**Hand-over note after the visit to the robotics laboratory**

The laboratory teaches and studies how chains of wheeled bodies move. It wants a modular wheeled snake robot: four two-wheeled modules in a line, all wheels driven. Three stay on the ground. The fourth must also be able to rise and carry a small sensor. We expect to build 5 a year.

**What it must do**
- Drive at 0.25 m/s and cross door sills 10 mm high.
- Bend 45° to either side between neighbouring ground modules while driving with the fourth module stowed.
- Lift the front wheels 100 mm clear of the floor while the rest stands.
- Hold a 0.1 kg sensor on the end of the fourth module, up to 600 mm above the floor, and level out to 500 mm beyond the last ground wheels.

**Limits**
- Stowed length 1,000 mm at most, for the laboratory's cart.
- The test lane is 200 mm wide between kerbs 50 mm high and is open above.
- 5 kg at most without the supply cable, so that one person can lift it.
- Dry floors, and outdoors in dry weather.

**What it connects to**
- Their 12 V, 30 A bench supply, through an 8 mm cable with an XT60 plug. The operator walks alongside and carries it.
- Their computer, over RS-485.
- Their latching hand-held stop button on two wires. It must cut every motor without relying on software. Nothing may then drop hard or tip the robot over.

**Ownership**
- Students will rearrange the chain and replace broken drives with hand tools.
- The aim is 3,000 euros a robot for parts and work, with all one-off costs spread over the first year's five.

**Design reasoning**

## What the targets ask of the joints

The raised module sets the hardest load. I allow 0.65 kg for a module with its steering drive, 0.90 kg for the one that also carries the power board, 0.30 kg for a link, 0.30 kg for the arm and 0.1 kg for the sensor. Distances below are in metres from the joint.

| Joint | Worst load | Drive, lasting / stall |
|---|---|---|
| Arm foot, arm level | 9.81 × (0.65×0.54 + 0.30×0.39 + 0.30×0.175 + 0.1×0.624) = 5.7 N m | 6 / 14.7 N m |
| Elbow, level | 9.81 × (0.65×0.19 + 0.30×0.044 + 0.1×0.274) = 1.6 N m | 1.8 / 3.9 N m |
| Front pitch, lifting the first module | 9.81 × (0.65×0.19 + 0.30×0.044) = 1.3 N m | 1.8 / 3.9 N m |
| Rear pitch, holding up the whole front | 9.81 × (0.65×0.51 + 0.30×0.36 + 0.90×0.19 + 0.30×0.04) = 6.1 N m | 6 / 14.7 N m |

Two strengths of joint drive cover this, though the rear pitch can hold the whole front up only briefly: the strong one at the arm foot and rear pitch, the lighter one at the other five joints.

On a 10 mm sill, a 50 mm wheel radius puts the edge 30 mm ahead of the axle. With the arm stowed I allow half the robot's weight, 19 N, on one axle, which then asks 0.57 N m, or 0.29 N m a wheel. The wheel drives give 0.5 N m.

## Fitting a long chain on a short cart

| Choice | Taken | Alternative | Why it loses |
|---|---|---|---|
| Wheel drive | two servos back to back | one servo on a through axle | both wheels turn alike, so tyres scrub in every bend |
| Ground link | yaw and pitch | yaw, pitch and roll | about 99 mm more per link: 855 mm stowed becomes 1,053 mm |
| Fourth module | on a beam that folds forward | trailing straight behind on the same beam | 1,447 mm long |
| Beam section | closed box | open channel | twists far more; see below |

The modules are A, B and C on the ground, and D on the beam behind C. Axles stand 320 mm apart from A to B and 350 mm from B to C.

The beam is 350 mm between axes. Upright, it puts the sensor 58 + 350 + 274 = 682 mm above the floor. It could not be much longer: each further 10 mm adds 0.1 N m at the foot, where 0.3 N m is left.

## Getting the links over a sill

The yaw yokes are 86 mm tall, so they reach 43 mm below the chain's centre line. With 100 mm wheels and that line at axle height, 7 mm would remain, too little for the sill. I raise the line 8 mm above the axles, which leaves 15 mm. The yokes' noses and backs are bevelled to ride over an edge.

The wheel drives turn at 60 rpm, which gives 0.31 m/s.

## A module without a chassis

The two wheel servos are the frame. Their ears hold a hollow cover at each end, and a plate closes the module below. Width over the tyres is 173 mm.

The arm's moment across module C is about 6.7 N m: 5.7 N m at the foot plus 13 N × 77 mm. If the plate took all of it against the ears, 20.7 mm above, each of its two dowels per cover would carry 162 N. On 4 × 6.5 mm of plastic that is 6 MPa. Spring pins take these forces, so they do not rely on screw friction in the plastic.

Every link end has the same face: four M3 on a 24 mm square and two 4 mm pins. The free covers of A and D have it too: without its inserts and pins D could not hold the sensor, and neither module could stand mid-chain. A bracket fits it a quarter turn round, so one bracket shape serves all seven joints.

## Carrying a joint on both sides

Each joint servo sits in a U bracket. Its horn drives one arm of a fork, and an idler on a 695 bearing carries the other. The idler floats 0.5 mm each way along its pin, so the horn alone locates the fork and the fork's width puts no thrust on the bearings.

Torque passes through four shoulder screws at 11 mm radius. At 6 N m each carries 136 N. In the yoke it bears on 4 × 3.8 mm, which is 9 MPa, and 22 MPa at stall. The M3 screws between them only clamp.

## A beam driven from one side

The foot's torque enters through one side plate. Through the fitted holes, the 31 × 1.5 mm strip has a section modulus of 192 mm³: 31 MPa at 6 N m and 77 MPa at stall, against about 195 MPa yield.

With D bent sideways the beam also twists. Two webs close the sides into a cell of 75.5 × 19 mm, with a torsion constant of about 47,000 mm⁴. An open channel of the same sheet has about 95 mm⁴. The open forks at the ends remain the soft part.

## Making five a year

Five robots cannot pay for moulds or dies under the 3,000 euro aim. Everything made except the boards is therefore printed, laser cut or turned, and all fifteen drives are bought servos with gearing, encoder and driver inside.

| Pieces | Material | Process | What it asks of the shape |
|---|---|---|---|
| Covers, rims, hood | ASA | filament printing | a flat face to print on, hollow walls |
| Yokes | black ASA | filament printing, fitted holes drilled | printed on the back, arms up |
| Module plates, brackets, deck | 5052-H32, 1.5 and 2.5 mm | laser, bent where needed; three brackets anodised black | simple bends |
| Beam sides and webs | 5052-H32, 1.5 and 1 mm | laser, webs bent, spot welded, coated | flat laps that electrodes reach |
| Idler hubs | 6061-T6 | turned | bearing seat cut with the rim |
| Idler pins | stainless 303 | turned | made from bar |
| Power and controller boards | FR4 | etched, soldered | |

ASA stands sunlight. Printing the yokes arms up puts the layers across the arms. There the lasting torque gives about 4 MPa (6 N m on about 1,400 mm³), and stall about 10.5 MPa. Whether the bond between layers bears this, over time and in hot sun, isn't shown: a printed yoke has to be load tested before release.

Tyres, horns, bearings, inserts, spring pins, screws and ties are bought.

## Power, stop and leads

The power board sits on module B under a hood. Behind a 30 A fuse, four 10 A branches feed the servos. All stalled, they draw 8 + 8 + 4 + 6 = 26 A, within the supply. The supply cable is tied to a tongue on the deck, so a tug does not reach its plug.

The stop button's loop opens two switches in series without software. The servos have no brakes, so a resistor across their rail makes the motors brake and the arm sinks. From a forward pose, the beam comes to rest by its own rubber buffers on module C's cover, and D lies on B's tyres or on the hood. From a rearward pose, D or its sensor sinks to the floor without a buffer; how hard it lands has to be tested.

The leads pass the joints outside, in loops; between foot and elbow, the one to D runs inside the beam. The controller board hangs from the data cable beside the robot.

## Building and repairing it

1. Set inserts and pins; weld and coat the beam.
2. Screw both covers to the first wheel servo, add the second, then the jumper and plate.
3. Fit brackets and yokes while their screws can be reached, then the joint servos; on B, add the deck, power board and hood.
4. Join the chain outward from B, then add beam and D.
5. Fit wheels, leads and controller, with the hood off to reach the power board's plugs; sweep every joint by hand.

To change a joint servo, undo its fork and eight case screws. The hood lifts off the plugged leads after two screws.

## Check against the brief

The model that follows doesn't have the braking plugs, the controller's case and the controller's software asked for below; they hold up its release.

| Target | Verdict |
|---|---|
| 0.25 m/s | met: 0.31 m/s at rated wheel speed |
| 10 mm sill | clearance met, 15 mm; grip to be tested |
| Bend 45° | met: 60°, with the arm forward and D held clear of B's tyres |
| Front wheels up 100 mm | met by calculation, with the arm forward: 1.3 of 1.8 N m, 26° of 90° pitch |
| 0.1 kg at 600 mm height | met: 682 mm, with the sensor screwed to D's free cover |
| 0.1 kg at 500 mm out | reach met, 673 mm; lasting hold at 500 mm, 3.7 of 6 N m at the foot but 1.6 of 1.8 at the elbow with the beam raised and D level, to be tested |
| 1,000 mm stowed | met: about 855 mm with lead loops |
| 200 mm lane | met over the tyres, 173 mm; the controller's leads above the kerb to be tested |
| 5 kg | about 3.9 kg estimated, a little over 4 kg by the allowances above; to be weighed |
| Dry use | met; nothing is sealed |
| Supply, data, stop button | supply and data provided for, with an XT60 socket and RS-485; stop button missed: its loop is free of software, but metal across the bare terminals would bypass it; the boards to be tested |
| Gentle, stable stop | by the button, to be tested; estimated 40 to 60°/s; missed after a blown fuse or pulled lead |
| Swaps with hand tools | drives: met, though some cable ties must be cut and renewed; rearranging: met, since all eight covers take a link, so A and D can stand mid-chain too |
| 3,000 euros | not costed: parts, work and a fifth of the one-off costs have to be priced before release; bought servos and tool-free processes serve it |

Weak spots, which stay open until the changes and tests named with them are done:
- The arm foot has only 5% in hand for a lasting hold. For such holds the controller's software must keep the beam raised and the sensor within 500 mm of the last ground wheels: with D level that asks 9.81 × (0.65×0.37 + 0.30×0.22 + 0.30×0.09 + 0.1×0.45) = 3.7 N m.
- The rear pitch cannot hold the whole front up for long, so the software must never lift both front axles at once.
- Away from the forward arm poses, the controller must keep the second yaw within 25° and the front wheels down, since the robot may otherwise tip. Its board must refuse commands beyond these limits and, if a joint still passes them, drive it back under power, since cutting the motors there could tip the robot; a stop at the limits is to be tested for tipping.
- A blown fuse or pulled lead leaves only gear friction to slow the arm or a lifted front module, so a gentle descent is missed there. The free sockets at the ends of all four branches must each take a plug whose braking resistor switches in when the 12 V fails; its switch, its size and the sinking speed have to be worked out.
- The controller board is bare and hangs about 240 mm to the side, so its leads cross above the kerb. It must get a closed plastic case, since metal across its stop terminals would bypass the button; the outlets for its leads, its hold on the data cable and its room beside the swinging arm have to be worked out.

design.py (build123d, millimetres) builds the pieces and their assembly, and ends with product, the parts list, where each made piece names the folder of its shop programs. Its other words: bodies: what moves as one, the first standing still; joins: how the copies of a body hold; joints: a tree, each at 0 in the pose drawn; flexible: thin and springy; stops: copies that meet at the end of a range; rolls: how it runs on the floor; cables: drawn only; order: each copy with the way it comes from, and how far; show: about six seconds of the product at work; along: threaded on before the wire is fixed; yearly: how many are made in a year; spec: the ratings, loads, sizes and flows of such a product; drives: what moves each axis; tools: tool points with their payload. Part 1 of 2:

FILE: design.py
"""Modular wheeled snake robot: four two-wheeled modules, two ground links and a folding beam."""
import math
from collections import defaultdict

from build123d import *


# ---------------------------------------------------------------- fasteners
M3, M3_PITCH, M3_CLEAR, M3_COUNTERBORE = 3, 0.5, 3.4, 6.4
FLANGE_D, FLANGE_T, FLANGE_COUNTERBORE = 6.9, 0.6, 7.5  # ISO 7380-2: these heads bear on printed pieces
INSERT_D, INSERT_L, INSERT_HOLE = 4, 6, 7.5  # heat-set inserts
TAPPING_D, TAPPING_L, TAPPING_PILOT = 2.9, 9.5, 2.3
LEAD_IN = 0.4
FACE_SQUARE = 24  # every link end: four M3 on a square, so that it fits a quarter turn round
FACE_HOLES = [(u * FACE_SQUARE / 2, v * FACE_SQUARE / 2) for u in (-1, 1) for v in (-1, 1)]
DOWEL_D, DOWEL_L, DOWEL_WALL, DOWEL_DEPTH = 4, 8, 0.5, 5  # spring pins to ISO 13337, in drilled holes
FACE_DOWELS = [(s * FACE_SQUARE / 2, 0) for s in (-1, 1)]  # two locate and clock each link end
SLEEVE_D, SLEEVE_L, SLEEVE_DEPTH = 5, 6, 3.5  # a spring pin round each ear screw dowels the servo to its cover
FITTED_D, FITTED_PLAY, FITTED_THREAD, FITTED_HEAD_D, FITTED_HEAD_H = 4, 0.05, 4, 6, 2  # shoulder screws M3, which seat on a horn's face
FITTED_IN_YOKE, FITTED_IN_BEAM, FITTED_GAP = 4, 2, 0.2  # the shoulders' lengths; the heads stay clear of the fork

# ---------------------------------------------------------------- servo: output along +z, head toward +x
SERVO_HEAD, SERVO_TAIL, SERVO_W, SERVO_H, SERVO_CORNER = 15, 45, 30, 58, 3
SERVO_L = SERVO_HEAD + SERVO_TAIL
SERVO_MID = (SERVO_HEAD - SERVO_TAIL) / 2
SERVO_TOP = SERVO_H / 2
MIDDLE_H = 30
CASE_EDGE = 1.5
HUMP_H, HUMP_W, HUMP_L = 4, 26, 48  # over the gears of a wheel servo
EAR_Z, EAR_T, EAR_L, EAR_W, EAR_REACH, EAR_PITCH = 15.5, 3, 14, 28, 7, 15
EAR_HOLES = [(x, s * EAR_PITCH / 2) for x in (SERVO_HEAD + EAR_REACH, -SERVO_TAIL - EAR_REACH) for s in (-1, 1)]
LUG_HOLES = [(x, y) for x in (-39, -23) for y in (-10, 10)]  # threaded bushes in both faces of a joint servo
LUG_DEPTH = 7
CASE_SCREWS = [(SERVO_HEAD - 4.5, s * (SERVO_W / 2 - 4.5)) for s in (-1, 1)]
JOURNAL_D, JOURNAL_L, JOURNAL_PLAY = 12, 8, 0.1
SPLINE_D, SPLINE_TEETH, SPLINE_DEPTH, SPLINE_TOP = 8, 25, 0.4, 34
CENTRE_DEPTH = 9
SOCKET_X, SOCKET_Z, PLUG_W, PLUG_T, PLUG_IN, PLUG_OUT, PLUG_KEY, PLUG_GRIP = -10, -22, 13, 7, 7, 6, 1.5, 0.04
PLUG_RIB, JUMPER_OUT = 1, 4.5  # a rib for the fingers at each end of a plug; a jumper's plugs are low, and their lead leaves sideways

# ---------------------------------------------------------------- horn and idler
DISC_D, DISC_T, DISC_FACE, DISC_CIRCLE = 32, 4, 37, 22
DISC_HOLES = [(DISC_CIRCLE / 2, 0), (0, DISC_CIRCLE / 2), (-DISC_CIRCLE / 2, 0), (0, -DISC_CIRCLE / 2)]
FITTED_HOLES = [(u * DISC_CIRCLE / math.sqrt(8), v * DISC_CIRCLE / math.sqrt(8)) for u in (-1, 1) for v in (-1, 1)]  # between the clamp screws; they carry a joint's torque
HORN_HUB_D, HORN_FOOT, HORN_SEAT = 13, 30, 35.2
PILOT_D, PILOT_H = 10, 2.5  # centres a wheel
BEARING_BORE, BEARING_D, BEARING_W, BEARING_INNER = 5, 13, 4, 7.6  # ball bearing 695
# The horn alone locates a fork along its axis. The idler slides on its pin: it is pushed in to let the fork pass, and the screws draw it out to the arm.
IDLER_FLOAT, PIN_PLAY = 0.5, 0.02  # the float is to each side
PIN_FLANGE_D, PIN_FLANGE_T, PIN_RECESS, PIN_BORE, PIN_CHAMFER = 7, 1.5, 1, 3.2, 0.3
PIN_D, PIN_L = BEARING_BORE - PIN_PLAY, PIN_FLANGE_T + BEARING_W + 2 * IDLER_FLOAT
BEARING_Z = SERVO_TOP - PIN_RECESS + PIN_FLANGE_T + IDLER_FLOAT
HUB_BOSS_D, HUB_H, HUB_LIP_D, HUB_PRESS = 17, 7, 11, 0.01
HUB_SEAT_D = BEARING_D - HUB_PRESS
HUB_LIP = DISC_FACE - BEARING_Z - BEARING_W

# ---------------------------------------------------------------- servo bracket
BRACKET_T, BRACKET_W, BRACKET_BASE, BRACKET_TIP, BRACKET_CORNER = 2.5, 36, 53, 18, 6
BRACKET_EYE_X, BRACKET_EYE_D, BRACKET_WINDOW = -31, 9, 12
BRACKET_PLAY = 0.3  # lets the servo in, led by the bevels of its case; the screws spring the legs shut
BRACKET_IN = SERVO_TOP + BRACKET_PLAY / 2
BRACKET_DOWELS = FACE_DOWELS + [(v, u) for u, v in FACE_DOWELS]

# ---------------------------------------------------------------- yoke: joint axis along z, block toward +x
YOKE_BACK, YOKE_FRONT, YOKE_W, YOKE_H, YOKE_CORNER = 46, 24, 70, 86, 10
YOKE_NOSE, YOKE_FLANK = 19, 15
YOKE_SEAT, YOKE_SEAT_PLAY, YOKE_GRIP, YOKE_EYE = 1, 0.4, 4, 5  # the discs slide into seats in the arms
YOKE_RAMP, YOKE_RAMP_L, YOKE_LEAD_IN, YOKE_EDGE = 2.5, 4, 0.8, 2.5  # bevelled nose and back ride over a sill
YOKE_PAD_W, YOKE_PAD_H = 10, 8  # round the link's dowels
YOKE_WALL, YOKE_FLOOR, YOKE_BOSS_D, YOKE_BOSS_H, YOKE_RIB, YOKE_RIB_H = 2, 3, 14, 6, 4, 17  # pocket
YOKE_GAP = 2 * (DISC_FACE - YOKE_SEAT)

# ---------------------------------------------------------------- cover: x from the servos' end face, z from the axle
SERVO_GAP = 1
SERVO_Y = SERVO_TOP + SERVO_GAP / 2
COVER_L, COVER_TOP, COVER_BOTTOM, COVER_ROUND, COVER_CORNER = 31, 28, 20, 8, 12
COVER_PLAY = 0.2  # to the servos' end face
COVER_W = 2 * (SERVO_Y + EAR_Z)
COVER_WALL, EAR_POST_L, EAR_POST_W, FACE_RIB_W, FACE_RIB_L = 2, 12, 15, 9, 8.5  # hollow
SPINE_UP = 8  # the links' centre line above the axles; it leaves 15 under the yaw yokes
PLATE_SCREW_Y, PLATE_DOWEL_Y = 40, 34  # sleeves and plate dowels carry the links' moment across a module: 126 N on one at 6.7 N m
COVER_EARS, COVER_DOWELS = ([(EAR_REACH, s * y) for s in (-1, 1)] for y in (EAR_PITCH / 2, PLATE_DOWEL_Y))
DECK_AT, DECK_SCREW_Y, DECK_RIB = 11.5, 26, 9  # the power deck's two screws in module B's tail cover
NOSE, TAIL = SERVO_HEAD + COVER_L, SERVO_TAIL + COVER_L

# ---------------------------------------------------------------- module plate and boards
SHEET_T, PLATE_W, PLATE_CORNER = 1.5, 88, 3
PLATE_WINDOW_X, PLATE_WINDOW = 32, (20, 64, 6)  # a vent and drain, clear of the jumper
PLATE_REACH = COVER_L - COVER_ROUND
PLATE_SCREWS, PLATE_DOWELS = ([(x, s * y) for x in (-SERVO_HEAD - EAR_REACH, SERVO_TAIL + EAR_REACH) for s in (-1, 1)] for y in (PLATE_SCREW_Y, PLATE_DOWEL_Y))
PLATE_DOWEL_DEPTH = DOWEL_L - SHEET_T
BOARD_T, BOARD_HOLE = 1.6, 3.2
CONTROL_PLUGS = {"power": (-17.5, -3), "host": (17.5, 2), "stop": (4, 14), "rail": (-9, 15.5)}
CONTROL_L, CONTROL_W, CONTROL_CORNER = 44, 40, 2
TIE_SLOT, DATA_TIE_Y, SIGNAL_TIE_X = (4, 1.6), 15, -17  # two ties, each through a slot and round the board's edge, take every pull off its plugs

# ---------------------------------------------------------------- power board, deck and hood, on top of module B: x across the robot from its centre line, y forward
POWER_L, POWER_W, POWER_CORNER, POWER_X, POWER_MID = 100, 50, 2, 47, 10
POWER_HOLES = [(POWER_MID + u * (POWER_L / 2 - 4.5), v * (POWER_W / 2 - 4.5)) for u, v in ((-1, -1), (1, 1), (-1, 1), (1, -1))]
BOARD_SCREWS, HOOD_SCREWS = POWER_HOLES[:2], POWER_HOLES[2:]  # the board stays fast while the hood is off
BRANCH_PITCH, BRANCH_Y, FUSE_Y = 15, -19.5, -3.5
BRANCHES = {name: (k - 1.5) * BRANCH_PITCH for k, name in enumerate(("front", "middle", "foot", "raised"))}
TETHER_X, TETHER_UP = 39, 4.2  # the XT60 socket lies flat, its mouth in the board's rear edge
POWER_PLUGS = {"signal": (-35, -1.25), "tether": (TETHER_X, -POWER_W / 2), **{name: (x, BRANCH_Y) for name, x in BRANCHES.items()}}
VOLTS, SUPPLY_AMPS, STALL_AMPS = 12, 30, {"front": 8, "middle": 8, "foot": 4, "raised": 6}
STANDOFF_D, STANDOFF_L = 4.2, 8  # self-clinching M3
HOOD_WALL, HOOD_ROOF, HOOD_PLAY, HOOD_ROOM, HOOD_POST, HOOD_EDGE = 2, 3, 0.5, 24, 10.5, 1.5
HOOD_L, HOOD_W, HOOD_CORNER = (size + k * (HOOD_WALL + HOOD_PLAY) for size, k in ((POWER_L, 2), (POWER_W, 2), (POWER_CORNER, 1)))
HOOD_SKIRT = STANDOFF_L + BOARD_T - BRACKET_T - HOOD_PLAY
SIGNAL_WINDOW, TETHER_WINDOW, BRANCH_WINDOW, FRONT_WINDOW, FRONT_WINDOW_X = (14, 21), (22, 10), (60, 23), (8, 23), -15  # wide, and high above the board
DECK_HOLES = [(s * DECK_SCREW_Y, POWER_X - SERVO_TAIL - DECK_AT) for s in (-1, 1)]
TONGUE_W, TONGUE_L, TONGUE_ANGLE, TONGUE_BEND = 16, 28, 25, HOOD_W / 2 + BRACKET_T  # behind the hood; the tether is tied to it and led up over the yoke
TONGUE_TIE, TONGUE_NOTCH = 22, 4

# ---------------------------------------------------------------- wheel: z outward from the horn's face
WHEEL_D, WHEEL_W = 100, 20
RIM_LIP_D, RIM_SEAT_D, RIM_BORE_D, RIM_LIP_W, RIM_FLARE = 86, 83, 79, 1.5, 1.5
SPOKES, SPOKE_ROOT_W, SPOKE_TIP_W, SPOKE_RIB, SPOKE_TIP_H, SPOKE_FLOOR = 4, 11, 7.5, 1.8, 8, 4
WHEEL_HUB_D, WHEEL_HUB_H, WHEEL_BOSS_D, WHEEL_GRIP, PILOT_PLAY = 23, 11, 11, 8, 0.3
TYRE_SHOULDER, TYRE_WALL, TYRE_MOUTH, TYRE_GLUE = 4.5, 2.7, 11, 0.06  # a stock model tyre: hollow, its beads glued in with cyanoacrylate
NOTCHES, NOTCH_W, NOTCH_L, NOTCH_DEPTH = 30, 4, 7.5, 1.6

# ---------------------------------------------------------------- beam: elbow at x = 0, foot at x = BEAM_L
BEAM_L, BEAM_END, BEAM_FORK, BEAM_EYE = 350, 15.5, 45, 5
WEB_T, WEB_LEG, WEB_PLAY = 1, 12, 0.2  # two webs close the sides to a box, which does not twist
WEB_W, WEB_L = 2 * DISC_FACE - WEB_PLAY, BEAM_L - 2 * BEAM_FORK
TIE_W, TIE_T, TIE_HEAD = 2.5, 1, 4.5
TIE_SPAN, TIE_Y, TIE_IN = 9, -12, 12  # a tie inside each mouth of the beam holds the raised lead to the web
TIES = [BEAM_L - BEAM_FORK - TIE_IN, BEAM_FORK + TIE_IN]
BUFFER_L, BUFFER_AT, BUFFER_CROWN, BUFFER_LIP, BUFFER_GRIP = 24, 58, 4.6, 1.5, 7  # on the lower edges, from the foot; the parked beam rests by them on module C
BUFFER_SLOT = SHEET_T + WEB_PLAY / 2 + WEB_T
BRACKET_TIE_X = -46.5  # round a bracket's leg, behind the servo
LEAD_D, TETHER_D, DATA_D, WIRE_D, MONITOR_D = 2.5, 8, 5, 2, 1.5
DATA_BUNDLE, SIGNAL_BUNDLE = (DATA_D + WIRE_D, DATA_D), (2 * LEAD_D, LEAD_D + 1)  # wide and high, under the controller's ties
DATA_SLOT = (CONTROL_L / 2 - DATA_BUNDLE[0] - TIE_T / 2, DATA_TIE_Y)
SIGNAL_SLOT = (SIGNAL_TIE_X, SIGNAL_BUNDLE[0] + TIE_T / 2 - CONTROL_W / 2)

YAW_A, YAW_B, FOOT_UP, ELBOW, YAW_D = 1, 3, 136, 72, 9
YAW_RANGE, PITCH_RANGE, FOOT_RANGE, ELBOW_RANGE = 60, 90, 142, 100  # the controller's limits; the foot's ends on the beam's buffers
# The arm is "forward" while the beam stands 100 or more from rearward and the elbow is straight or bent forward: without power it can then only sink onto its buffers.
# Only with the arm forward may yaw B pass 25, or pitch B lift module A; with A lifted, yaw B stays within 50.
# The middle axle is lifted only with the beam upright or further back, where pitch B needs 1.7 N m at most, and with both yaws within 20.
# With the payload on, the mass centre so stays 15 mm or more inside the wheels that are down, also all the way down after a stop.
CONTROL_AT, CONTROL_TURN, CONTROL_TILT, CONTROL_ROLL = (181, -242, 185), 0, 70, 15  # it hangs from the data cable, outside all that yaw B sweeps


# ================================================================ made pieces
def make_rim():
    lip, seat, bore = RIM_LIP_D / 2, RIM_SEAT_D / 2, RIM_BORE_D / 2
    slope, hub = lip - seat, WHEEL_HUB_D / 2
    with BuildPart() as spoke:
        with BuildSketch():
            Polygon((0, -SPOKE_ROOT_W / 2), (bore + 1, -SPOKE_TIP_W / 2), (bore + 1, SPOKE_TIP_W / 2), (0, SPOKE_ROOT_W / 2), align=None)
        extrude(amount=WHEEL_HUB_H)
        with BuildSketch(Plane.XY.offset(SPOKE_FLOOR)):  # the groove between the twin ribs
            root, tip = SPOKE_ROOT_W / 2 - SPOKE_RIB, SPOKE_TIP_W / 2 - SPOKE_RIB
            Polygon((0, -root), (bore + 1, -tip), (bore + 1, tip), (0, root), align=None)
        extrude(amount=WHEEL_HUB_H, mode=Mode.SUBTRACT)
        with BuildSketch(Plane.XZ):  # the ribs fall toward the barrel
            Polygon((DISC_D / 2, WHEEL_HUB_H), (bore + 1, SPOKE_TIP_H), (bore + 1, WHEEL_HUB_H), align=None)
        extrude(amount=SPOKE_ROOT_W, both=True, mode=Mode.SUBTRACT)
    with BuildPart() as rim:
        with BuildSketch(Plane.XZ):
            Polygon((bore, 0), (lip, 0), (lip, RIM_LIP_W), (seat, RIM_LIP_W + slope), (seat, WHEEL_W - RIM_LIP_W - slope), (lip, WHEEL_W - RIM_LIP_W),
                    (lip, WHEEL_W), (bore + RIM_FLARE, WHEEL_W), (bore, WHEEL_W - 2 * RIM_FLARE), align=None)
        revolve(axis=Axis.Z)
        with PolarLocations(0, SPOKES):
            add(spoke.part)
        with BuildSketch():
            Circle(hub)
            with Locations(*DISC_HOLES):
                Circle(WHEEL_BOSS_D / 2)
        extrude(amount=WHEEL_HUB_H)
        with Locations(Plane.XY.offset(WHEEL_HUB_H)):
            Hole((PILOT_D + PILOT_PLAY) / 2)
            with Locations(*DISC_HOLES[::2]):
                CounterBoreHole(M3_CLEAR / 2, FLANGE_COUNTERBORE / 2, WHEEL_HUB_H - WHEEL_GRIP)
            with Locations(*DISC_HOLES[1::2]):
                Hole(M3_CLEAR / 2)
        chamfer(round_edges(rim, (PILOT_D + PILOT_PLAY) / 2, 0), LEAD_IN)
    return rim.part


def cover_body(inset):
    """Square toward the servos, round toward the link, and blended at both ends."""
    with BuildPart() as body:
        with BuildSketch(Plane.XY.offset(inset - COVER_BOTTOM)) as plan:
            with Locations((COVER_PLAY + inset, 0)):
                Rectangle(COVER_L - COVER_PLAY - 2 * inset, COVER_W - 2 * inset, align=(Align.MIN, Align.CENTER))
            fillet(plan.vertices().group_by(Axis.X)[-1], COVER_CORNER - inset)
        extrude(amount=COVER_TOP + COVER_BOTTOM - 2 * inset)
        fillet(body.faces().sort_by(Axis.Z)[-1].edges().sort_by(Axis.X)[1:], COVER_ROUND - inset)
        with BuildSketch(Plane.XZ) as chin:
            with Locations((COVER_L - inset, inset - COVER_BOTTOM)):
                Rectangle(2 * COVER_L, 4 * COVER_TOP, align=(Align.MAX, Align.MIN))
            fillet(chin.vertices().group_by(Axis.X)[-1].sort_by(Axis.Y)[0], COVER_ROUND - inset)
        extrude(amount=COVER_W, both=True, mode=Mode.INTERSECT)
    return body.part


def cover_shell(deck):
    """The link's moment reaches the end walls by two webs."""
    half, inner, back = COVER_W / 2, COVER_W / 2 - COVER_WALL, COVER_PLAY + COVER_WALL
    hollow, solid = cover_body(COVER_WALL), cover_body(0)
    with BuildPart() as room:
        add(hollow)
        with Locations((back, 0, -COVER_BOTTOM)):  # open below
            Box(PLATE_REACH - back - 0.5, 2 * inner, 2 * COVER_WALL, align=(Align.MIN, Align.CENTER, Align.MIN))
        with BuildSketch(Plane.XZ):  # the lower lip slopes inside, so that it prints without support
            lip, floor = COVER_L - FACE_RIB_L, COVER_WALL - COVER_BOTTOM
            Polygon((lip, floor), (COVER_L, floor), (COVER_L, floor + 1.2 * FACE_RIB_L), align=None)
        extrude(amount=half, both=True, mode=Mode.SUBTRACT)
        with BuildSketch():  # posts for the ears' inserts, ribs for the link's
            with Locations((EAR_POST_L / 2, half - EAR_POST_W / 2), (EAR_POST_L / 2, EAR_POST_W / 2 - half)):
                Rectangle(EAR_POST_L, EAR_POST_W)
            with Locations(*[(COVER_L, s * FACE_SQUARE / 2) for s in (-1, 1)]):
                Rectangle(FACE_RIB_L, FACE_RIB_W, align=(Align.MAX, Align.CENTER))
                Rectangle(COVER_L, COVER_WALL, align=(Align.MAX, Align.CENTER))
        extrude(amount=COVER_TOP, both=True, mode=Mode.SUBTRACT)
        if deck:
            with BuildSketch(Plane.XY.offset(COVER_TOP)):
                with Locations((COVER_L / 2, DECK_SCREW_Y), (COVER_L / 2, -DECK_SCREW_Y)):
                    Rectangle(COVER_L, DECK_RIB)
            extrude(amount=-INSERT_HOLE - COVER_WALL, mode=Mode.SUBTRACT)
    with BuildPart() as cover:
        add(solid)
        add(room.part, mode=Mode.SUBTRACT)
        for side in (-1, 1):
            with Locations(Plane((0, side * half, 0), (1, 0, 0), (0, side, 0))):
                with Locations(*COVER_EARS):  # the insert lies under the sleeve's seat
                    CounterBoreHole(INSERT_D / 2, SLEEVE_D / 2, SLEEVE_DEPTH, SLEEVE_DEPTH + INSERT_HOLE)
        with Locations(Plane((COVER_L, 0, SPINE_UP), (0, 1, 0), (1, 0, 0))):
            with Locations(*FACE_HOLES):
                Hole(INSERT_D / 2, FACE_RIB_L)
            with Locations(*FACE_DOWELS):
                Hole(DOWEL_D / 2, DOWEL_DEPTH)
        with BuildSketch(Plane.XY.offset(-COVER_BOTTOM)):
            with Locations((EAR_REACH, PLATE_SCREW_Y), (EAR_REACH, -PLATE_SCREW_Y)):
                Circle(TAPPING_PILOT / 2)
        extrude(amount=TAPPING_L - SHEET_T + 1, mode=Mode.SUBTRACT)
        with Locations(Plane((0, 0, -COVER_BOTTOM), (1, 0, 0), (0, 0, -1))):
            with Locations(*COVER_DOWELS):
                Hole(DOWEL_D / 2, PLATE_DOWEL_DEPTH)
        if deck:
            with Locations((DECK_AT, DECK_SCREW_Y, COVER_TOP), (DECK_AT, -DECK_SCREW_Y, COVER_TOP)):
                Hole(INSERT_D / 2, INSERT_HOLE)
    return cover.part


def make_cover():
    return cover_shell(False)


def make_power_cover():
    """Module B's tail cover: two more ribs take the inserts for the power deck"""
    return cover_shell(True)


def plate_outline():
    with BuildSketch() as outline:
        with Locations((-SERVO_MID, 0)):
            RectangleRounded(SERVO_L + 2 * PLATE_REACH, PLATE_W, PLATE_CORNER)
        with Locations((PLATE_WINDOW_X, 0)):
            RectangleRounded(*PLATE_WINDOW, mode=Mode.SUBTRACT)
        with Locations(*PLATE_SCREWS):
            Circle(M3_CLEAR / 2, mode=Mode.SUBTRACT)
    return outline.sketch


def make_module_plate():
    """Ties a module's two covers together, closes them from below, and guards the jumper and keeps its plugs in"""
    with BuildPart() as plate:
        extrude(plate_outline(), SHEET_T)
        with Locations(*PLATE_DOWELS):
            Hole(DOWEL_D / 2)
    return plate.part


def make_yoke():
    top, gap, half = YOKE_H / 2, YOKE_GAP / 2, YOKE_W / 2
    with BuildPart() as pocket:
        with BuildSketch(Plane.YZ.offset(YOKE_FRONT)):
            RectangleRounded(YOKE_W - 2 * YOKE_WALL, YOKE_GAP, 4)
        extrude(amount=YOKE_BACK - YOKE_FRONT - YOKE_FLOOR)
        with BuildSketch(Plane.YZ.offset(YOKE_BACK)):  # crossed ribs carry the driven arm's torque to the bosses
            for turn in (45, -45):
                Rectangle(2 * YOKE_H, YOKE_RIB, rotation=turn)
            with Locations(*FACE_HOLES):
                Circle(YOKE_BOSS_D / 2)
        extrude(amount=-YOKE_RIB_H, mode=Mode.SUBTRACT)
        with BuildSketch(Plane.YZ.offset(YOKE_BACK)):
            with Locations(*[(v, u) for u, v in FACE_DOWELS]):
                Rectangle(FACE_SQUARE, YOKE_PAD_W)
        extrude(amount=-YOKE_PAD_H, mode=Mode.SUBTRACT)
    with BuildPart() as yoke:
        with BuildSketch():  # round nose, hollow flanks, block
            with BuildLine():
                reach = math.sqrt(YOKE_FLANK ** 2 - (YOKE_FLANK + YOKE_NOSE - half + 4) ** 2)
                flank = [(YOKE_FRONT - reach, YOKE_NOSE), (YOKE_FRONT, half - 4)]
                Polyline((0, YOKE_NOSE), flank[0])
                RadiusArc(*flank, -YOKE_FLANK)
                Polyline(flank[1], (YOKE_FRONT, half), (YOKE_BACK, half), (YOKE_BACK, 0))
                CenterArc((0, 0), YOKE_NOSE, 90, 90)
                mirror(about=Plane.XZ)
            make_face()
        extrude(amount=top, both=True)
        with BuildSketch(Plane.YZ):
            RectangleRounded(YOKE_W, YOKE_H, YOKE_CORNER)
        extrude(amount=YOKE_BACK, both=True, mode=Mode.INTERSECT)
        with Locations((YOKE_FRONT, 0, 0)):
            Box(2 * YOKE_FRONT, YOKE_W, YOKE_GAP, align=(Align.MAX, Align.CENTER, Align.CENTER), mode=Mode.SUBTRACT)
        chamfer(yoke.faces().sort_by(Axis.X)[-1].edges(), YOKE_EDGE)
        add(pocket.part, mode=Mode.SUBTRACT)
        with BuildSketch():  # seats, open toward the nose
            with Locations((-YOKE_NOSE, 0)):
                SlotCenterToCenter(2 * YOKE_NOSE, DISC_D + YOKE_SEAT_PLAY)
        extrude(amount=DISC_FACE, both=True, mode=Mode.SUBTRACT)
        with BuildSketch(Plane.XZ):  # the ramp outside each nose, and the lead-in of its seat
            Polygon((-YOKE_NOSE, top), (-YOKE_NOSE, top - YOKE_RAMP), (YOKE_RAMP_L - YOKE_NOSE, top), align=None)
            Polygon((-YOKE_NOSE, DISC_FACE), (3 * YOKE_LEAD_IN - YOKE_NOSE, DISC_FACE), (-YOKE_NOSE, DISC_FACE + YOKE_LEAD_IN), align=None)
            mirror(about=Plane.XZ)
        extrude(amount=half, both=True, mode=Mode.SUBTRACT)
        with Locations(*[(x, y, top) for x, y in FITTED_HOLES]):  # in the driven arm only
            CounterBoreHole(FITTED_D / 2, M3_COUNTERBORE / 2, top - DISC_FACE - FITTED_IN_YOKE + FITTED_GAP, top - gap)
        with Locations(Plane((YOKE_BACK, 0, 0), (0, 0, 1), (1, 0, 0))):
            with Locations(*FACE_DOWELS):
                Hole(DOWEL_D / 2, DOWEL_DEPTH)
        for side in (-1, 1):
            with Locations(Plane((0, 0, side * top), (1, 0, 0), (0, 0, side))):
                Hole(YOKE_EYE / 2, top - gap)
                with Locations(*DISC_HOLES):
                    CounterBoreHole(M3_CLEAR / 2, FLANGE_COUNTERBORE / 2, top - DISC_FACE - YOKE_GRIP, top - gap)
        with Locations(Plane((YOKE_BACK - YOKE_RIB_H, 0, 0), (0, 1, 0), (-1, 0, 0))):
            with Locations(*FACE_HOLES):  # these take an insert, or pass a screw
                CounterBoreHole(INSERT_D / 2, FLANGE_COUNTERBORE / 2, YOKE_RIB_H - YOKE_BOSS_H, YOKE_RIB_H)
    return yoke.part


def make_servo_bracket():
    outer = BRACKET_IN + BRACKET_T
    with BuildPart() as bracket:
        with BuildSketch(Plane.XZ) as section:
            with Locations((-BRACKET_BASE, 0)):
                RectangleRounded(2 * BRACKET_BASE, 2 * outer, 2 * BRACKET_T, align=(Align.MIN, Align.CENTER))
            with Locations((BRACKET_T - BRACKET_BASE, 0)):
                RectangleRounded(2 * BRACKET_BASE, 2 * BRACKET_IN, BRACKET_T, align=(Align.MIN, Align.CENTER), mode=Mode.SUBTRACT)
            with Locations((-BRACKET_TIP, 0)):
                Rectangle(2 * BRACKET_BASE, 4 * outer, align=(Align.MIN, Align.CENTER), mode=Mode.SUBTRACT)
        extrude(amount=BRACKET_W / 2, both=True)
        fillet(bracket.edges().filter_by(Axis.Z).group_by(Axis.X)[-1], BRACKET_CORNER)
        with BuildSketch():
            with Locations((BRACKET_EYE_X, 0)):
                Circle(BRACKET_EYE_D / 2)
            with Locations(*LUG_HOLES):
                Circle(M3_CLEAR / 2)
        extrude(amount=outer, both=True, mode=Mode.SUBTRACT)
        with BuildSketch(Plane.YZ.offset(-BRACKET_BASE)):
            Circle(BRACKET_WINDOW / 2)
            with Locations(*FACE_HOLES):
                Circle(M3_CLEAR / 2)
            with Locations(*BRACKET_DOWELS):
                Circle(DOWEL_D / 2)
        extrude(amount=BRACKET_T, mode=Mode.SUBTRACT)
    return bracket.part


def beam_outline():
    with BuildSketch() as outline:
        with Locations((BEAM_L / 2, 0)):
            SlotCenterToCenter(BEAM_L, 2 * BEAM_END)
        with Locations((0, 0), (BEAM_L, 0)):
            Circle(BEAM_EYE / 2, mode=Mode.SUBTRACT)
            with Locations(*DISC_HOLES):
                Circle(M3_CLEAR / 2, mode=Mode.SUBTRACT)
    return outline.sketch


def make_beam_side():
    """A flat strip of full depth from disc to disc, since the driven side alone brings the foot's torque into the box."""
    with BuildPart() as side:
        extrude(beam_outline(), SHEET_T)
        with Locations((0, 0), (BEAM_L, 0)):
            with Locations(*FITTED_HOLES):
                Hole(FITTED_D / 2)
    return side.part


def tie_holes():
    with BuildSketch() as holes:
        with Locations(*[(x, TIE_Y + s * TIE_SPAN / 2) for x in TIES for s in (-1, 1)]):
            Circle(M3_CLEAR / 2)
    return holes.sketch


def make_beam_web():
    """A shallow channel, legs down. The upper one is welded in first; the lower one's legs point outward, so both electrodes reach every lap"""
    with BuildPart() as web:
        with BuildSketch(Plane.YZ.offset(BEAM_FORK)):
            RectangleRounded(WEB_W, 2 * WEB_LEG, 2 * WEB_T, align=(Align.CENTER, Align.MAX))
            with Locations((0, -WEB_LEG)):
                RectangleRounded(WEB_W - 2 * WEB_T, 2 * (WEB_LEG - WEB_T), WEB_T, mode=Mode.SUBTRACT)
                Rectangle(2 * WEB_W, 2 * WEB_LEG, align=(Align.CENTER, Align.MAX), mode=Mode.SUBTRACT)
        extrude(amount=WEB_L)
        extrude(tie_holes(), -WEB_T, mode=Mode.SUBTRACT)
    return web.part


def make_idler_hub():
    """Stands on its outer face; the bearing goes in from the boss."""
    with BuildPart() as hub:
        with BuildSketch(Plane.XZ):
            Polygon((HUB_LIP_D / 2, 0), (DISC_D / 2, 0), (DISC_D / 2, DISC_T), (HUB_BOSS_D / 2, DISC_T), (HUB_BOSS_D / 2, HUB_H),
                    (HUB_SEAT_D / 2, HUB_H), (HUB_SEAT_D / 2, HUB_LIP), (HUB_LIP_D / 2, HUB_LIP), align=None)
        revolve(axis=Axis.Z)
        chamfer(round_edges(hub, DISC_D / 2, 0) + round_edges(hub, DISC_D / 2, DISC_T) + round_edges(hub, HUB_BOSS_D / 2, HUB_H)
                + round_edges(hub, HUB_SEAT_D / 2, HUB_H), LEAD_IN)
        with Locations(*DISC_HOLES):
            Hole(M3 / 2)
    return hub.part


def make_idler_pin():
    """The flange sits in the servo's back; a screw through the pin clamps it there, and its head keeps the bearing on"""
    with BuildPart() as pin:
        with BuildSketch(Plane.XZ):
            Polygon((PIN_BORE / 2, 0), (PIN_FLANGE_D / 2, 0), (PIN_FLANGE_D / 2, PIN_FLANGE_T), (PIN_D / 2, PIN_FLANGE_T),
                    (PIN_D / 2, PIN_L), (PIN_BORE / 2, PIN_L), align=None)
        revolve(axis=Axis.Z)
        chamfer(round_edges(pin, PIN_D / 2, PIN_L), PIN_CHAMFER)
    return pin.part


def power_outline():
    with BuildSketch() as outline:
        with Locations((POWER_MID, 0)):
            RectangleRounded(POWER_L, POWER_W, POWER_CORNER)
    return outline.sketch


def make_power_board():
    """Tether plug, main fuse, reverse-blocking switch, two stop switches in series, a braking resistor and four fused branches"""
    with BuildPart() as board:
        extrude(power_outline(), BOARD_T)
        with Locations(*POWER_HOLES):
            Hole(BOARD_HOLE / 2)
    return board.part


def deck_outline():
    """The deck's flat part, up to the tongue's bend."""
    with BuildSketch() as outline:
        with Locations((POWER_MID, 0)):
            RectangleRounded(HOOD_L, HOOD_W, HOOD_CORNER)
        with Locations((TETHER_X, 0)):
            Rectangle(TONGUE_W, TONGUE_BEND, align=(Align.CENTER, Align.MAX))
        with Locations(*DECK_HOLES):
            Circle(M3_CLEAR / 2, mode=Mode.SUBTRACT)
    return outline.sketch


def tongue_outline():
    """The tongue runs toward -y from its bend; two notches keep the tie from sliding."""
    with BuildSketch() as outline:
        Rectangle(TONGUE_W, TONGUE_L, align=(Align.CENTER, Align.MAX))
        fillet(outline.vertices().group_by(Axis.Y)[0], BRACKET_T)
        with Locations((TONGUE_W / 2, -TONGUE_TIE), (-TONGUE_W / 2, -TONGUE_TIE)):
            RectangleRounded(TONGUE_W - TETHER_D, TONGUE_NOTCH, 0.5, mode=Mode.SUBTRACT)
    return outline.sketch


def tongue_root():
    """Where the tongue's underside leaves its bend."""
    return Pos(TETHER_X, -TONGUE_BEND, 2 * BRACKET_T) * Rot(-TONGUE_ANGLE, 0, 0) * Pos(0, 0, -2 * BRACKET_T)


def make_power_deck():
    """Carries the power board on four standoffs, and takes the tether's pull on its tongue"""
    deck_flat, tongue_flat = deck_outline(), tongue_root() * tongue_outline()
    with BuildPart() as deck:
        extrude(deck_flat, BRACKET_T)
        with BuildSketch(Plane.XZ.offset(TONGUE_BEND)):
            with Locations((TETHER_X, BRACKET_T / 2)):
                Rectangle(TONGUE_W, BRACKET_T)
        revolve(axis=Axis((0, -TONGUE_BEND, 2 * BRACKET_T), (-1, 0, 0)), revolution_arc=TONGUE_ANGLE)
        extrude(tongue_flat, BRACKET_T, Plane(tongue_root()).z_dir)
        with Locations(*POWER_HOLES):
            Hole(STANDOFF_D / 2, BRACKET_T)
    return deck.part


def make_power_hood():
    """Its closed roof stands on four posts and is module D's parking rest: fuses and plugs lie under it.
    The windows are open below, so it lifts off the plugged leads after two screws"""
    top, height = HOOD_ROOM + HOOD_ROOF, HOOD_ROOM + HOOD_SKIRT
    with BuildPart() as hood:
        with BuildSketch(Plane.XY.offset(top)):
            with Locations((POWER_MID, 0)):
                RectangleRounded(HOOD_L, HOOD_W, HOOD_CORNER)
        extrude(amount=-height - HOOD_ROOF)
        chamfer(hood.faces().sort_by(Axis.Z)[-1].edges(), HOOD_EDGE)
        with BuildSketch(Plane.XY.offset(HOOD_ROOM)):
            with Locations((POWER_MID, 0)):
                RectangleRounded(HOOD_L - 2 * HOOD_WALL, HOOD_W - 2 * HOOD_WALL, HOOD_CORNER - HOOD_WALL)
        extrude(amount=-height, mode=Mode.SUBTRACT)
        rear, front, near = Plane.XZ.offset(HOOD_W / 2), Plane.XZ.offset(HOOD_WALL - HOOD_W / 2), Plane.YZ.offset(POWER_MID - HOOD_L / 2 + HOOD_WALL)
        for wall, at, (wide, high) in ((rear, 0, BRANCH_WINDOW), (rear, TETHER_X, TETHER_WINDOW), (front, FRONT_WINDOW_X, FRONT_WINDOW),
                                       (near, POWER_PLUGS["signal"][1], SIGNAL_WINDOW)):
            with BuildSketch(wall):
                with Locations((at, high)):
                    RectangleRounded(wide, 2 * height, HOOD_WALL, align=(Align.CENTER, Align.MAX))
            extrude(amount=-HOOD_WALL, mode=Mode.SUBTRACT)
        with BuildSketch():
            with Locations(*POWER_HOLES):
                RectangleRounded(HOOD_POST, HOOD_POST, HOOD_CORNER - HOOD_WALL)
        extrude(amount=HOOD_ROOM)
        with Locations(*[(x, y, top) for x, y in HOOD_SCREWS]):
            CounterBoreHole(M3_CLEAR / 2, FLANGE_COUNTERBORE / 2, HOOD_ROOF, top)
        with Locations(*BOARD_SCREWS):  # room for the heads of the board's own screws
            Hole(FLANGE_COUNTERBORE / 2, HOOD_ROOF)
    return hood.part


def control_outline():
    with BuildSketch() as outline:
        RectangleRounded(CONTROL_L, CONTROL_W, CONTROL_CORNER)
        for at, turn in ((DATA_SLOT, 90), (SIGNAL_SLOT, 0)):
            with Locations(at):
                SlotOverall(*TIE_SLOT, rotation=turn, mode=Mode.SUBTRACT)
    return outline.sketch


def make_controller_board():
    with BuildPart() as board:
        extrude(control_outline(), BOARD_T)
    return board.part


# ================================================================ bought pieces
def round_edges(builder, radius, z):
    """The circles of that radius about the z axis, at that height."""
    return [e for e in builder.edges().filter_by(GeomType.CIRCLE) if abs(e.radius - radius) < 1e-4 and (e.arc_center - Vector(0, 0, z)).length < 1e-4]


def make_tyre():
    out, lip, seat, half = WHEEL_D / 2, (RIM_LIP_D + TYRE_GLUE) / 2, (RIM_SEAT_D + TYRE_GLUE) / 2, WHEEL_W / 2
    wall = [(out, half), (lip, half), (lip, half - RIM_LIP_W), (seat, half - RIM_LIP_W - lip + seat)]
    with BuildPart() as tyre:
        with BuildSketch(Plane.XZ) as section:
            Polygon(*wall, *[(r, -z) for r, z in reversed(wall)], align=None)
            fillet(section.vertices().group_by(Axis.X)[-1], TYRE_SHOULDER)
            with Locations((out - TYRE_WALL, 0)):
                RectangleRounded(out - TYRE_WALL - lip - 0.5, WHEEL_W - 2 * TYRE_WALL, TYRE_SHOULDER - TYRE_WALL, align=(Align.MAX, Align.CENTER), mode=Mode.SUBTRACT)
                Rectangle(out - seat, TYRE_MOUTH, align=(Align.MAX, Align.CENTER), mode=Mode.SUBTRACT)
        revolve(axis=Axis.Z)
        for side, turn in ((1, 0), (-1, 180 / NOTCHES)):  # block tread, staggered
            with BuildSketch(Plane.XY.offset(side * half)):
                with PolarLocations(out, NOTCHES, start_angle=turn):
                    Rectangle(2 * NOTCH_DEPTH, NOTCH_W)
            extrude(amount=-side * NOTCH_L, mode=Mode.SUBTRACT)
    return tyre.part


def case_outline(z):
    with BuildSketch(Plane.XY.offset(z)) as outline:
        with Locations((SERVO_MID, 0)):
            RectangleRounded(SERVO_L, SERVO_W, SERVO_CORNER)
    return outline.sketch


def spline_outline(z):
    radii = [SPLINE_D / 2 - SPLINE_DEPTH * (k % 2) for k in range(2 * SPLINE_TEETH)]
    with BuildSketch(Plane.XY.offset(z)) as outline:
        Polygon(*[(r * math.cos(k * math.pi / SPLINE_TEETH), r * math.sin(k * math.pi / SPLINE_TEETH)) for k, r in enumerate(radii)], align=None)
    return outline.sketch


def plug_outline(plane, grip=0):
    """A three-pin plug with one corner cut off as its key."""
    w, t = (PLUG_W + grip) / 2, (PLUG_T + grip) / 2
    with BuildSketch(plane) as outline:
        Polygon((-w, -t), (w, -t), (w, t - PLUG_KEY), (w - PLUG_KEY, t), (-w, t), align=None)
    return outline.sketch


def socket_plane(side):
    """The mouth of the socket on the servo's +y or -y side, its normal outward."""
    return Plane((SOCKET_X, side * SERVO_W / 2, SOCKET_Z), (-side, 0, 0), (0, side, 0))


def make_servo_base(joint):
    with BuildPart() as base:
        extrude(case_outline(-SERVO_TOP), SERVO_TOP - MIDDLE_H / 2)
        chamfer(base.faces().sort_by(Axis.Z)[0].edges(), 1)
        for side in (-1, 1):
            extrude(plug_outline(socket_plane(side)), -PLUG_IN, mode=Mode.SUBTRACT)
        with Locations(Plane((0, 0, -SERVO_TOP), (1, 0, 0), (0, 0, -1))):
            with Locations(*CASE_SCREWS):  # heads of the long case screws
                Hole(2.5, 2.5)
                with Locations((0, 0, -2.5)):
                    Sphere(2.1)
            if joint:
                CounterBoreHole(M3 / 2, (PIN_FLANGE_D + 0.05) / 2, PIN_RECESS, CENTRE_DEPTH)
                with Locations(*LUG_HOLES):
                    Hole(M3 / 2, LUG_DEPTH)
    return base.part


def make_servo_middle():
    with BuildPart() as middle:
        extrude(case_outline(-MIDDLE_H / 2), MIDDLE_H)
    return middle.part


def make_servo_gear_case(joint):
    with BuildPart() as case:
        extrude(case_outline(MIDDLE_H / 2), SERVO_TOP - MIDDLE_H / 2 - (0 if joint else HUMP_H))
        fillet(case.faces().sort_by(Axis.Z)[-1].edges(), CASE_EDGE)
        if not joint:
            with BuildSketch(Plane.XY.offset(SERVO_TOP)):
                with Locations(((HUMP_W - HUMP_L) / 2, 0)):
                    SlotOverall(HUMP_L, HUMP_W)
            extrude(amount=-HUMP_H)
            fillet(case.faces().sort_by(Axis.Z)[-1].edges(), CASE_EDGE)
            with BuildSketch(Plane.XY.offset(EAR_Z)):
                with Locations((SERVO_MID, 0)):
                    RectangleRounded(SERVO_L + 2 * EAR_L, EAR_W, 2)
                with Locations(*EAR_HOLES):
                    Circle(SLEEVE_D / 2, mode=Mode.SUBTRACT)
            extrude(amount=EAR_T)
            with BuildSketch(Plane.XZ):  # a gusset on each ear
                z, reach = EAR_Z + EAR_T, SERVO_L / 2 + EAR_L - 2
                Polygon((SERVO_MID - reach, z), (SERVO_MID + reach, z), (SERVO_HEAD, z + 4), (-SERVO_TAIL, z + 4), align=None)
            extrude(amount=1, both=True)
        with Locations(Plane.XY.offset(SERVO_TOP)):
            Hole((JOURNAL_D + JOURNAL_PLAY) / 2, JOURNAL_L)
            if joint:
                with Locations(*LUG_HOLES):
                    Hole(M3 / 2, LUG_DEPTH)
    return case.part


def make_servo_output():
    with BuildPart() as output:
        with BuildSketch(Plane.XY.offset(HORN_FOOT)):
            Circle(JOURNAL_D / 2)
        extrude(amount=SERVO_TOP - JOURNAL_L + JOURNAL_PLAY - HORN_FOOT)
        extrude(spline_outline(HORN_FOOT), SPLINE_TOP - HORN_FOOT)
        with Locations(Plane.XY.offset(SPLINE_TOP)):
            Hole(M3 / 2, CENTRE_DEPTH)
    return output.part


def make_horn(pilot):
    with BuildPart() as horn:
        with BuildSketch(Plane.XY.offset(DISC_FACE)):
            Circle(DISC_D / 2)
        extrude(amount=-DISC_T)
        chamfer(horn.edges().filter_by(GeomType.CIRCLE), LEAD_IN)
        with BuildSketch(Plane.XY.offset(HORN_FOOT)):
            Circle(HORN_HUB_D / 2)
        extrude(amount=DISC_FACE - HORN_FOOT)
        if pilot:
            with BuildSketch(Plane.XY.offset(DISC_FACE)):
                Circle(PILOT_D / 2)
            extrude(amount=PILOT_H)
        extrude(spline_outline(HORN_FOOT), SPLINE_TOP - HORN_FOOT, mode=Mode.SUBTRACT)
        with Locations(Plane.XY.offset(DISC_FACE + PILOT_H)):
            CounterBoreHole(PIN_BORE / 2, M3_COUNTERBORE / 2, DISC_FACE + PILOT_H - HORN_SEAT, DISC_FACE)
            with Locations(*DISC_HOLES):
                Hole(M3 / 2, DISC_FACE)
            if not pilot:
                with Locations(*FITTED_HOLES):
                    Hole(M3 / 2, DISC_FACE)
    return horn.part


def make_plug(out):
    with BuildPart() as plug:
        extrude(plug_outline(Plane.XY.offset(-PLUG_IN), PLUG_GRIP), PLUG_IN + out)
        with Locations((0, 0, out)):
            Box(PLUG_W + 2 * PLUG_RIB, PLUG_T - 2 * PLUG_KEY, 2 * PLUG_RIB, align=(Align.CENTER, Align.CENTER, Align.MAX))
    return plug.part


def make_spring_pin(d, length):
    """As fitted, its slot nearly shut; it runs down from z = 0."""
    with BuildPart() as pin:
        Cylinder(d / 2, length, align=(Align.CENTER, Align.CENTER, Align.MAX))
        chamfer(pin.edges().filter_by(GeomType.CIRCLE), DOWEL_WALL / 2)
        Hole(d / 2 - DOWEL_WALL, length)
        Box(d, DOWEL_WALL / 2, length, align=(Align.MAX, Align.CENTER, Align.MAX), mode=Mode.SUBTRACT)
    return pin.part


def make_ring(bore, outside, length):
    """Bearing rings, inserts and standoffs."""
    with BuildPart() as ring:
        with BuildSketch():
            Circle(outside / 2)
            Circle(bore / 2, mode=Mode.SUBTRACT)
        extrude(amount=length)
    return ring.part


def make_button_screw(length, flanged=False):
    """ISO 7380 M3."""
    with BuildPart() as screw:
        with BuildSketch(Plane.XZ):
            with BuildLine():
                Polyline((1.15, 1.65), (0, 1.65), (0, -length), (1.15, -length), (M3 / 2, 0.35 - length), (M3 / 2, 0), (2.85, 0), (2.85, 0.25))
                RadiusArc((2.85, 0.25), (1.15, 1.65), -3.2)
            make_face()
        revolve(axis=Axis.Z)
        if flanged:
            Cylinder(FLANGE_D / 2, FLANGE_T, align=(Align.CENTER, Align.CENTER, Align.MIN))
        with BuildSketch(Plane.XY.offset(1.65)):
            RegularPolygon(1, 6, major_radius=False)
        extrude(amount=-1.05, mode=Mode.SUBTRACT)
    return screw.part


def make_fitted_screw(shoulder):
    """Its shoulder stands on z = 0 and bears in the fork; a key takes it out again."""
    r, top = (FITTED_D - FITTED_PLAY) / 2, shoulder + FITTED_HEAD_H
    with BuildPart() as screw:
        with BuildSketch(Plane.XZ):
            Polygon((0, -FITTED_THREAD), (M3 / 2, -FITTED_THREAD), (M3 / 2, 0), (r, 0), (r, shoulder),
                    (FITTED_HEAD_D / 2, shoulder), (FITTED_HEAD_D / 2, top), (0, top), align=None)
        revolve(axis=Axis.Z)
        chamfer(round_edges(screw, M3 / 2, -FITTED_THREAD) + round_edges(screw, FITTED_HEAD_D / 2, top), PIN_CHAMFER)
        with BuildSketch(Plane.XY.offset(top)):
            RegularPolygon(1, 6, major_radius=False)
        extrude(amount=-1.5, mode=Mode.SUBTRACT)
    return screw.part


def make_tapping_screw():
    r = TAPPING_D / 2
    with BuildPart() as screw:
        with BuildSketch(Plane.XZ):
            Polygon((0, -TAPPING_L), (0.3, -TAPPING_L), (r, 2.3 - TAPPING_L), (r, 0), (2.75, 0), (2.75, 1.4), (1.8, 2.4), (0, 2.4), align=None)
        revolve(axis=Axis.Z)
        with BuildSketch(Plane.XY.offset(2.4)):
            Rectangle(3, 0.7)
            Rectangle(0.7, 3)
        extrude(amount=-1.4, mode=Mode.SUBTRACT)
    return screw.part


def make_cable_tie(width, depth):
    """Drawn tight round a bundle of that size, which lies below the origin; the head is on top."""
    with BuildPart() as tie:
        with BuildSketch(Plane.YZ):
            with Locations((0, -depth / 2)):
                RectangleRounded(width + 2 * TIE_T, depth + 2 * TIE_T, TIE_T)
                Rectangle(width, depth, mode=Mode.SUBTRACT)
        extrude(amount=TIE_W / 2, both=True)
        Box(TIE_HEAD, TIE_HEAD, TIE_HEAD - TIE_T, align=(Align.CENTER, Align.CENTER, Align.MIN))
    return tie.part


def make_buffer():
    """A length of rubber edge trim along x; the edge that it grips lies on z = 0."""
    with BuildPart() as buffer:
        with BuildSketch(Plane.YZ):
            with Locations((0, -BUFFER_CROWN)):
                RectangleRounded(BUFFER_SLOT + 2 * BUFFER_LIP, BUFFER_CROWN + BUFFER_GRIP, BUFFER_LIP / 2, align=(Align.CENTER, Align.MIN))
            Rectangle(BUFFER_SLOT, BUFFER_GRIP, align=(Align.CENTER, Align.MIN), mode=Mode.SUBTRACT)
        extrude(amount=BUFFER_L / 2, both=True)
    return buffer.part


# ================================================================ the chain: each frame has x along it and z up
UPRIGHT, NEAR, FAR = Rot(180, 0, 0), Rot(90, 0, 0), Rot(-90, 0, 0)  # where a servo's output points: down, to -y, to +y
FLIP, END_FOR_END = Rot(180, 0, 0), Rot(0, 0, 180)
LINK = YOKE_BACK + BRACKET_BASE  # from a yaw axis to the next pitch axis

module_b = Pos(0, 0, WHEEL_D / 2)
pitch_b = module_b * Pos(-NOSE - YOKE_BACK, 0, SPINE_UP)
link_ab = pitch_b * Pos(-LINK, 0, 0)
yaw_a = link_ab * Rot(0, 0, YAW_A)
module_a = yaw_a * Pos(-BRACKET_BASE - TAIL, 0, -SPINE_UP)
yaw_b = module_b * Pos(TAIL + BRACKET_BASE, 0, SPINE_UP)
link_bc = yaw_b * Rot(0, 0, YAW_B)
pitch_c = link_bc * Pos(LINK, 0, 0)
module_c = pitch_c * Pos(YOKE_BACK + TAIL, 0, -SPINE_UP) * END_FOR_END
foot = pitch_c * Pos(YOKE_BACK + TAIL + NOSE + BRACKET_BASE, 0, 0)
beam_foot = foot * Rot(0, 180 - FOOT_UP, 0)
beam_elbow = beam_foot * Pos(-BEAM_L, 0, 0)
elbow = beam_elbow * Rot(0, -ELBOW, 0)
link_d = elbow * Pos(-LINK, 0, 0)
yaw_d = link_d * Rot(0, 0, YAW_D)
module_d = yaw_d * Pos(-BRACKET_BASE - TAIL, 0, -SPINE_UP)
controller = Pos(*CONTROL_AT) * Rot(0, 0, CONTROL_TURN) * Rot(CONTROL_TILT, 0, CONTROL_ROLL)
deck = module_b * Pos(POWER_X, 0, COVER_TOP) * Rot(0, 0, 90)

power = deck * Pos(0, 0, STANDOFF_L)
tongue = deck * tongue_root() * Pos(0, -TONGUE_TIE, 0)

places, bodies, joins, joints, drives = defaultdict(list), defaultdict(list, {"module B": []}), [], [], []
servos, noses, wheel_steps, plug_steps, tyres = {}, {}, [], [], {}
SPARE_SOCKETS = [("yaw A", -1), ("wheel C near", 1), ("beam foot", 1), ("wheel D far", 1)]  # the ends of the four branches
RATINGS = {"Wheel servo": (0.5, 1.2), "Joint servo": (1.8, 3.9), "Strong servo": (6, 14.7)}  # lasting and stall, N m; pitch C meets little over 6, since the front of the robot then tips up


def put(piece, body, place):
    """Adds a copy to a body, and gives its name."""
    places[piece].append(place)
    bodies[body].append(name := f"{piece}-{len(places[piece])}")
    return name


def point(frame, x=0, y=0, z=0):
    return [round(v, 3) for v in (frame * Pos(x, y, z)).position]


def way(frame, x=0, y=0, z=1):
    return [round(v, 6) for v in (frame * Pos(x, y, z)).position - frame.position]


def step(copies, frame, travel=20, toward=(0, 0, 1)):
    """A step of assembly: the copies come in from that side of the frame."""
    return {"put": [copies] if isinstance(copies, str) else copies, "from": way(frame, *toward), "travel": travel}


def group(name, steps):
    return {"group": name, "steps": steps}


def screws(piece, body, face, holes):
    """Screws whose heads bear on that face."""
    return step([put(piece, body, face * Pos(*at)) for at in holes], face, 18)


def inserts(host, body, face, holes):
    names = [put("Insert", body, face * Pos(*at)) for at in holes]
    joins.extend([name, host, "press"] for name in names)
    return step(names, face, 12)


def dowels(piece, host, body, face, holes):
    """Spring pins, pressed to the floors of their holes; their outer ends lie in that plane."""
    names = [put(piece, body, face * Pos(*at)) for at in holes]
    joins.extend([name, host, "press"] for name in names)
    return step(names, face, 12)


def link_end(host, body, face):
    """Four inserts and two dowels in the face that takes a bracket or a yoke."""
    return [inserts(host, body, face, FACE_HOLES), dowels("Spring pin", host, body, face * Pos(0, 0, DOWEL_L - DOWEL_DEPTH), FACE_DOWELS)]


def servo(kind, name, case_body, output_body, case, output):
    """A servo with its horn; a joint servo also gets its idler. Gives the group's step, the drive's two copies, and the steps of a jumper's plugs."""
    parts = [put(f"{kind} {part}", case_body, case) for part in ("gear case", "middle case", "base")] + [put(f"{kind} output", output_body, output)]
    horn = put("Wheel horn" if kind == "Wheel servo" else "Horn", output_body, output)
    steps, below = [{"put": parts}, step(horn, output, 10), screws("Screw M3x8", output_body, output * Pos(0, 0, HORN_SEAT), [(0, 0)])], []
    if kind != "Wheel servo":
        back = case * FLIP
        seat = back * Pos(0, 0, SERVO_TOP - PIN_RECESS)
        pin = put("Idler pin", case_body, seat)
        inner = put("Bearing inner ring", case_body, back * Pos(0, 0, BEARING_Z))
        outer = put("Bearing outer ring", output_body, back * Pos(0, 0, BEARING_Z))
        hub = put("Idler hub", output_body, output * Pos(0, 0, -DISC_FACE))
        joins.append([outer, hub, "press"])
        steps += [step(pin, back, 10), group(f"{name} idler", [{"put": [hub]}, step([inner, outer], case, 10)]), step(f"@{name} idler", back, 12),
                  screws("Flange screw M3x12", case_body, seat * Pos(0, 0, PIN_L), [(0, 0)])]
    servos[name] = (case_body, case)
    for side in (-1, 1):
        if (name, side) not in SPARE_SOCKETS:
            mouth = case * socket_plane(side).location
            is_jumper = kind == "Wheel servo" and way(mouth)[2] < 0
            plug = put("Jumper plug" if is_jumper else "Lead plug", case_body, mouth)
            joins.append([plug, parts[2], "press"])
            (below if is_jumper else plug_steps).append(step(plug, mouth, 10 if is_jumper else 40))
    return group(f"{name} servo", steps), [parts[0], parts[3]], below


def drive(kind, name, by, speed):
    drives.append({"joint": name, "by": by, "rated": RATINGS[kind][0], "peak": RATINGS[kind][1], "speed": speed, "brake": False})


def module(letter, frame, spoke_turn):
    """Two wheel servos between two covers, on a plate. Both ends can take a link; D's free end takes the sensor."""
    body, covers, fits, ears, jumper_plugs = f"module {letter}", {}, [], [], []
    for end, at in (("tail", frame * Pos(SERVO_TAIL, 0, 0)), ("nose", frame * Pos(-SERVO_HEAD, 0, 0) * END_FOR_END)):
        powered = (letter, end) == ("B", "tail")
        cover = put("Power cover" if powered else "Cover", body, at)
        fitted = [{"put": [cover]}]
        for side in (NEAR, FAR):
            seat = at * side * Pos(0, 0, COVER_W / 2 - SLEEVE_DEPTH)
            fitted += [inserts(cover, body, seat, COVER_EARS), dowels("Ear sleeve", cover, body, seat * Pos(0, 0, SLEEVE_L), COVER_EARS)]
        fitted.append(dowels("Spring pin", cover, body, at * FLIP * Pos(0, 0, COVER_BOTTOM + SHEET_T), COVER_DOWELS))
        fitted += link_end(cover, body, at * Pos(COVER_L, 0, SPINE_UP) * Rot(0, 90, 90))
        if powered:
            fitted.append(inserts(cover, body, deck, DECK_HOLES))
        if end == "nose":
            noses[letter] = cover
        covers[end] = group(f"{end} cover {letter}", fitted)
    for side, roll in (("near", NEAR), ("far", FAR)):
        name = f"wheel {letter} {side}"
        if letter == "C":  # this module stands end for end
            roll = FAR if roll is NEAR else NEAR
        case = frame * roll * Pos(0, 0, SERVO_Y) * END_FOR_END
        output = case * Rot(0, 0, spoke_turn)
        unit, by, below = servo("Wheel servo", name, body, name, case, output)
        fits.append([unit, step(f"@{name} servo", case, 60)])
        ears.append([screws("Flange screw M3x12", body, case * Pos(0, 0, EAR_Z + EAR_T), holes) for holes in (EAR_HOLES[2:], EAR_HOLES[:2])])
        jumper_plugs += below
        face = output * Pos(0, 0, DISC_FACE)
        rim, tyres[name] = put("Rim", name, face), put("Tyre", name, face * Pos(0, 0, WHEEL_W / 2))
        joins.append([tyres[name], rim, "glue"])
        wheel_steps.extend([group(name, [{"put": [rim]}, step(tyres[name], face, 30)]), step(f"@{name}", face, 30),
                            screws("Flange screw M3x12", name, face * Pos(0, 0, WHEEL_GRIP), DISC_HOLES[::2])])
        joints.append({"name": name, "type": "hinge", "on": body, "moves": name, "at": point(face), "axis": way(frame, 0, -1 if letter == "C" else 1, 0)})
        drive("Wheel servo", name, by, 360)
    under = frame * Pos(0, 0, -COVER_BOTTOM - SHEET_T)
    # both covers go onto the first servo's ears, and the second servo comes from the other side: nothing is pushed between two ears
    return [covers["tail"], {"put": [f"@tail cover {letter}"]}, *fits[0], ears[0][0],
            covers["nose"], step(f"@nose cover {letter}", servos[f"wheel {letter} near"][1] * FLIP, 70), ears[0][1], *fits[1], *ears[1], *jumper_plugs,
            step(put("Module plate", body, under), under * FLIP),
            step([put("Tapping screw", body, under * Pos(*at) * FLIP) for at in PLATE_SCREWS], under * FLIP, 15)]
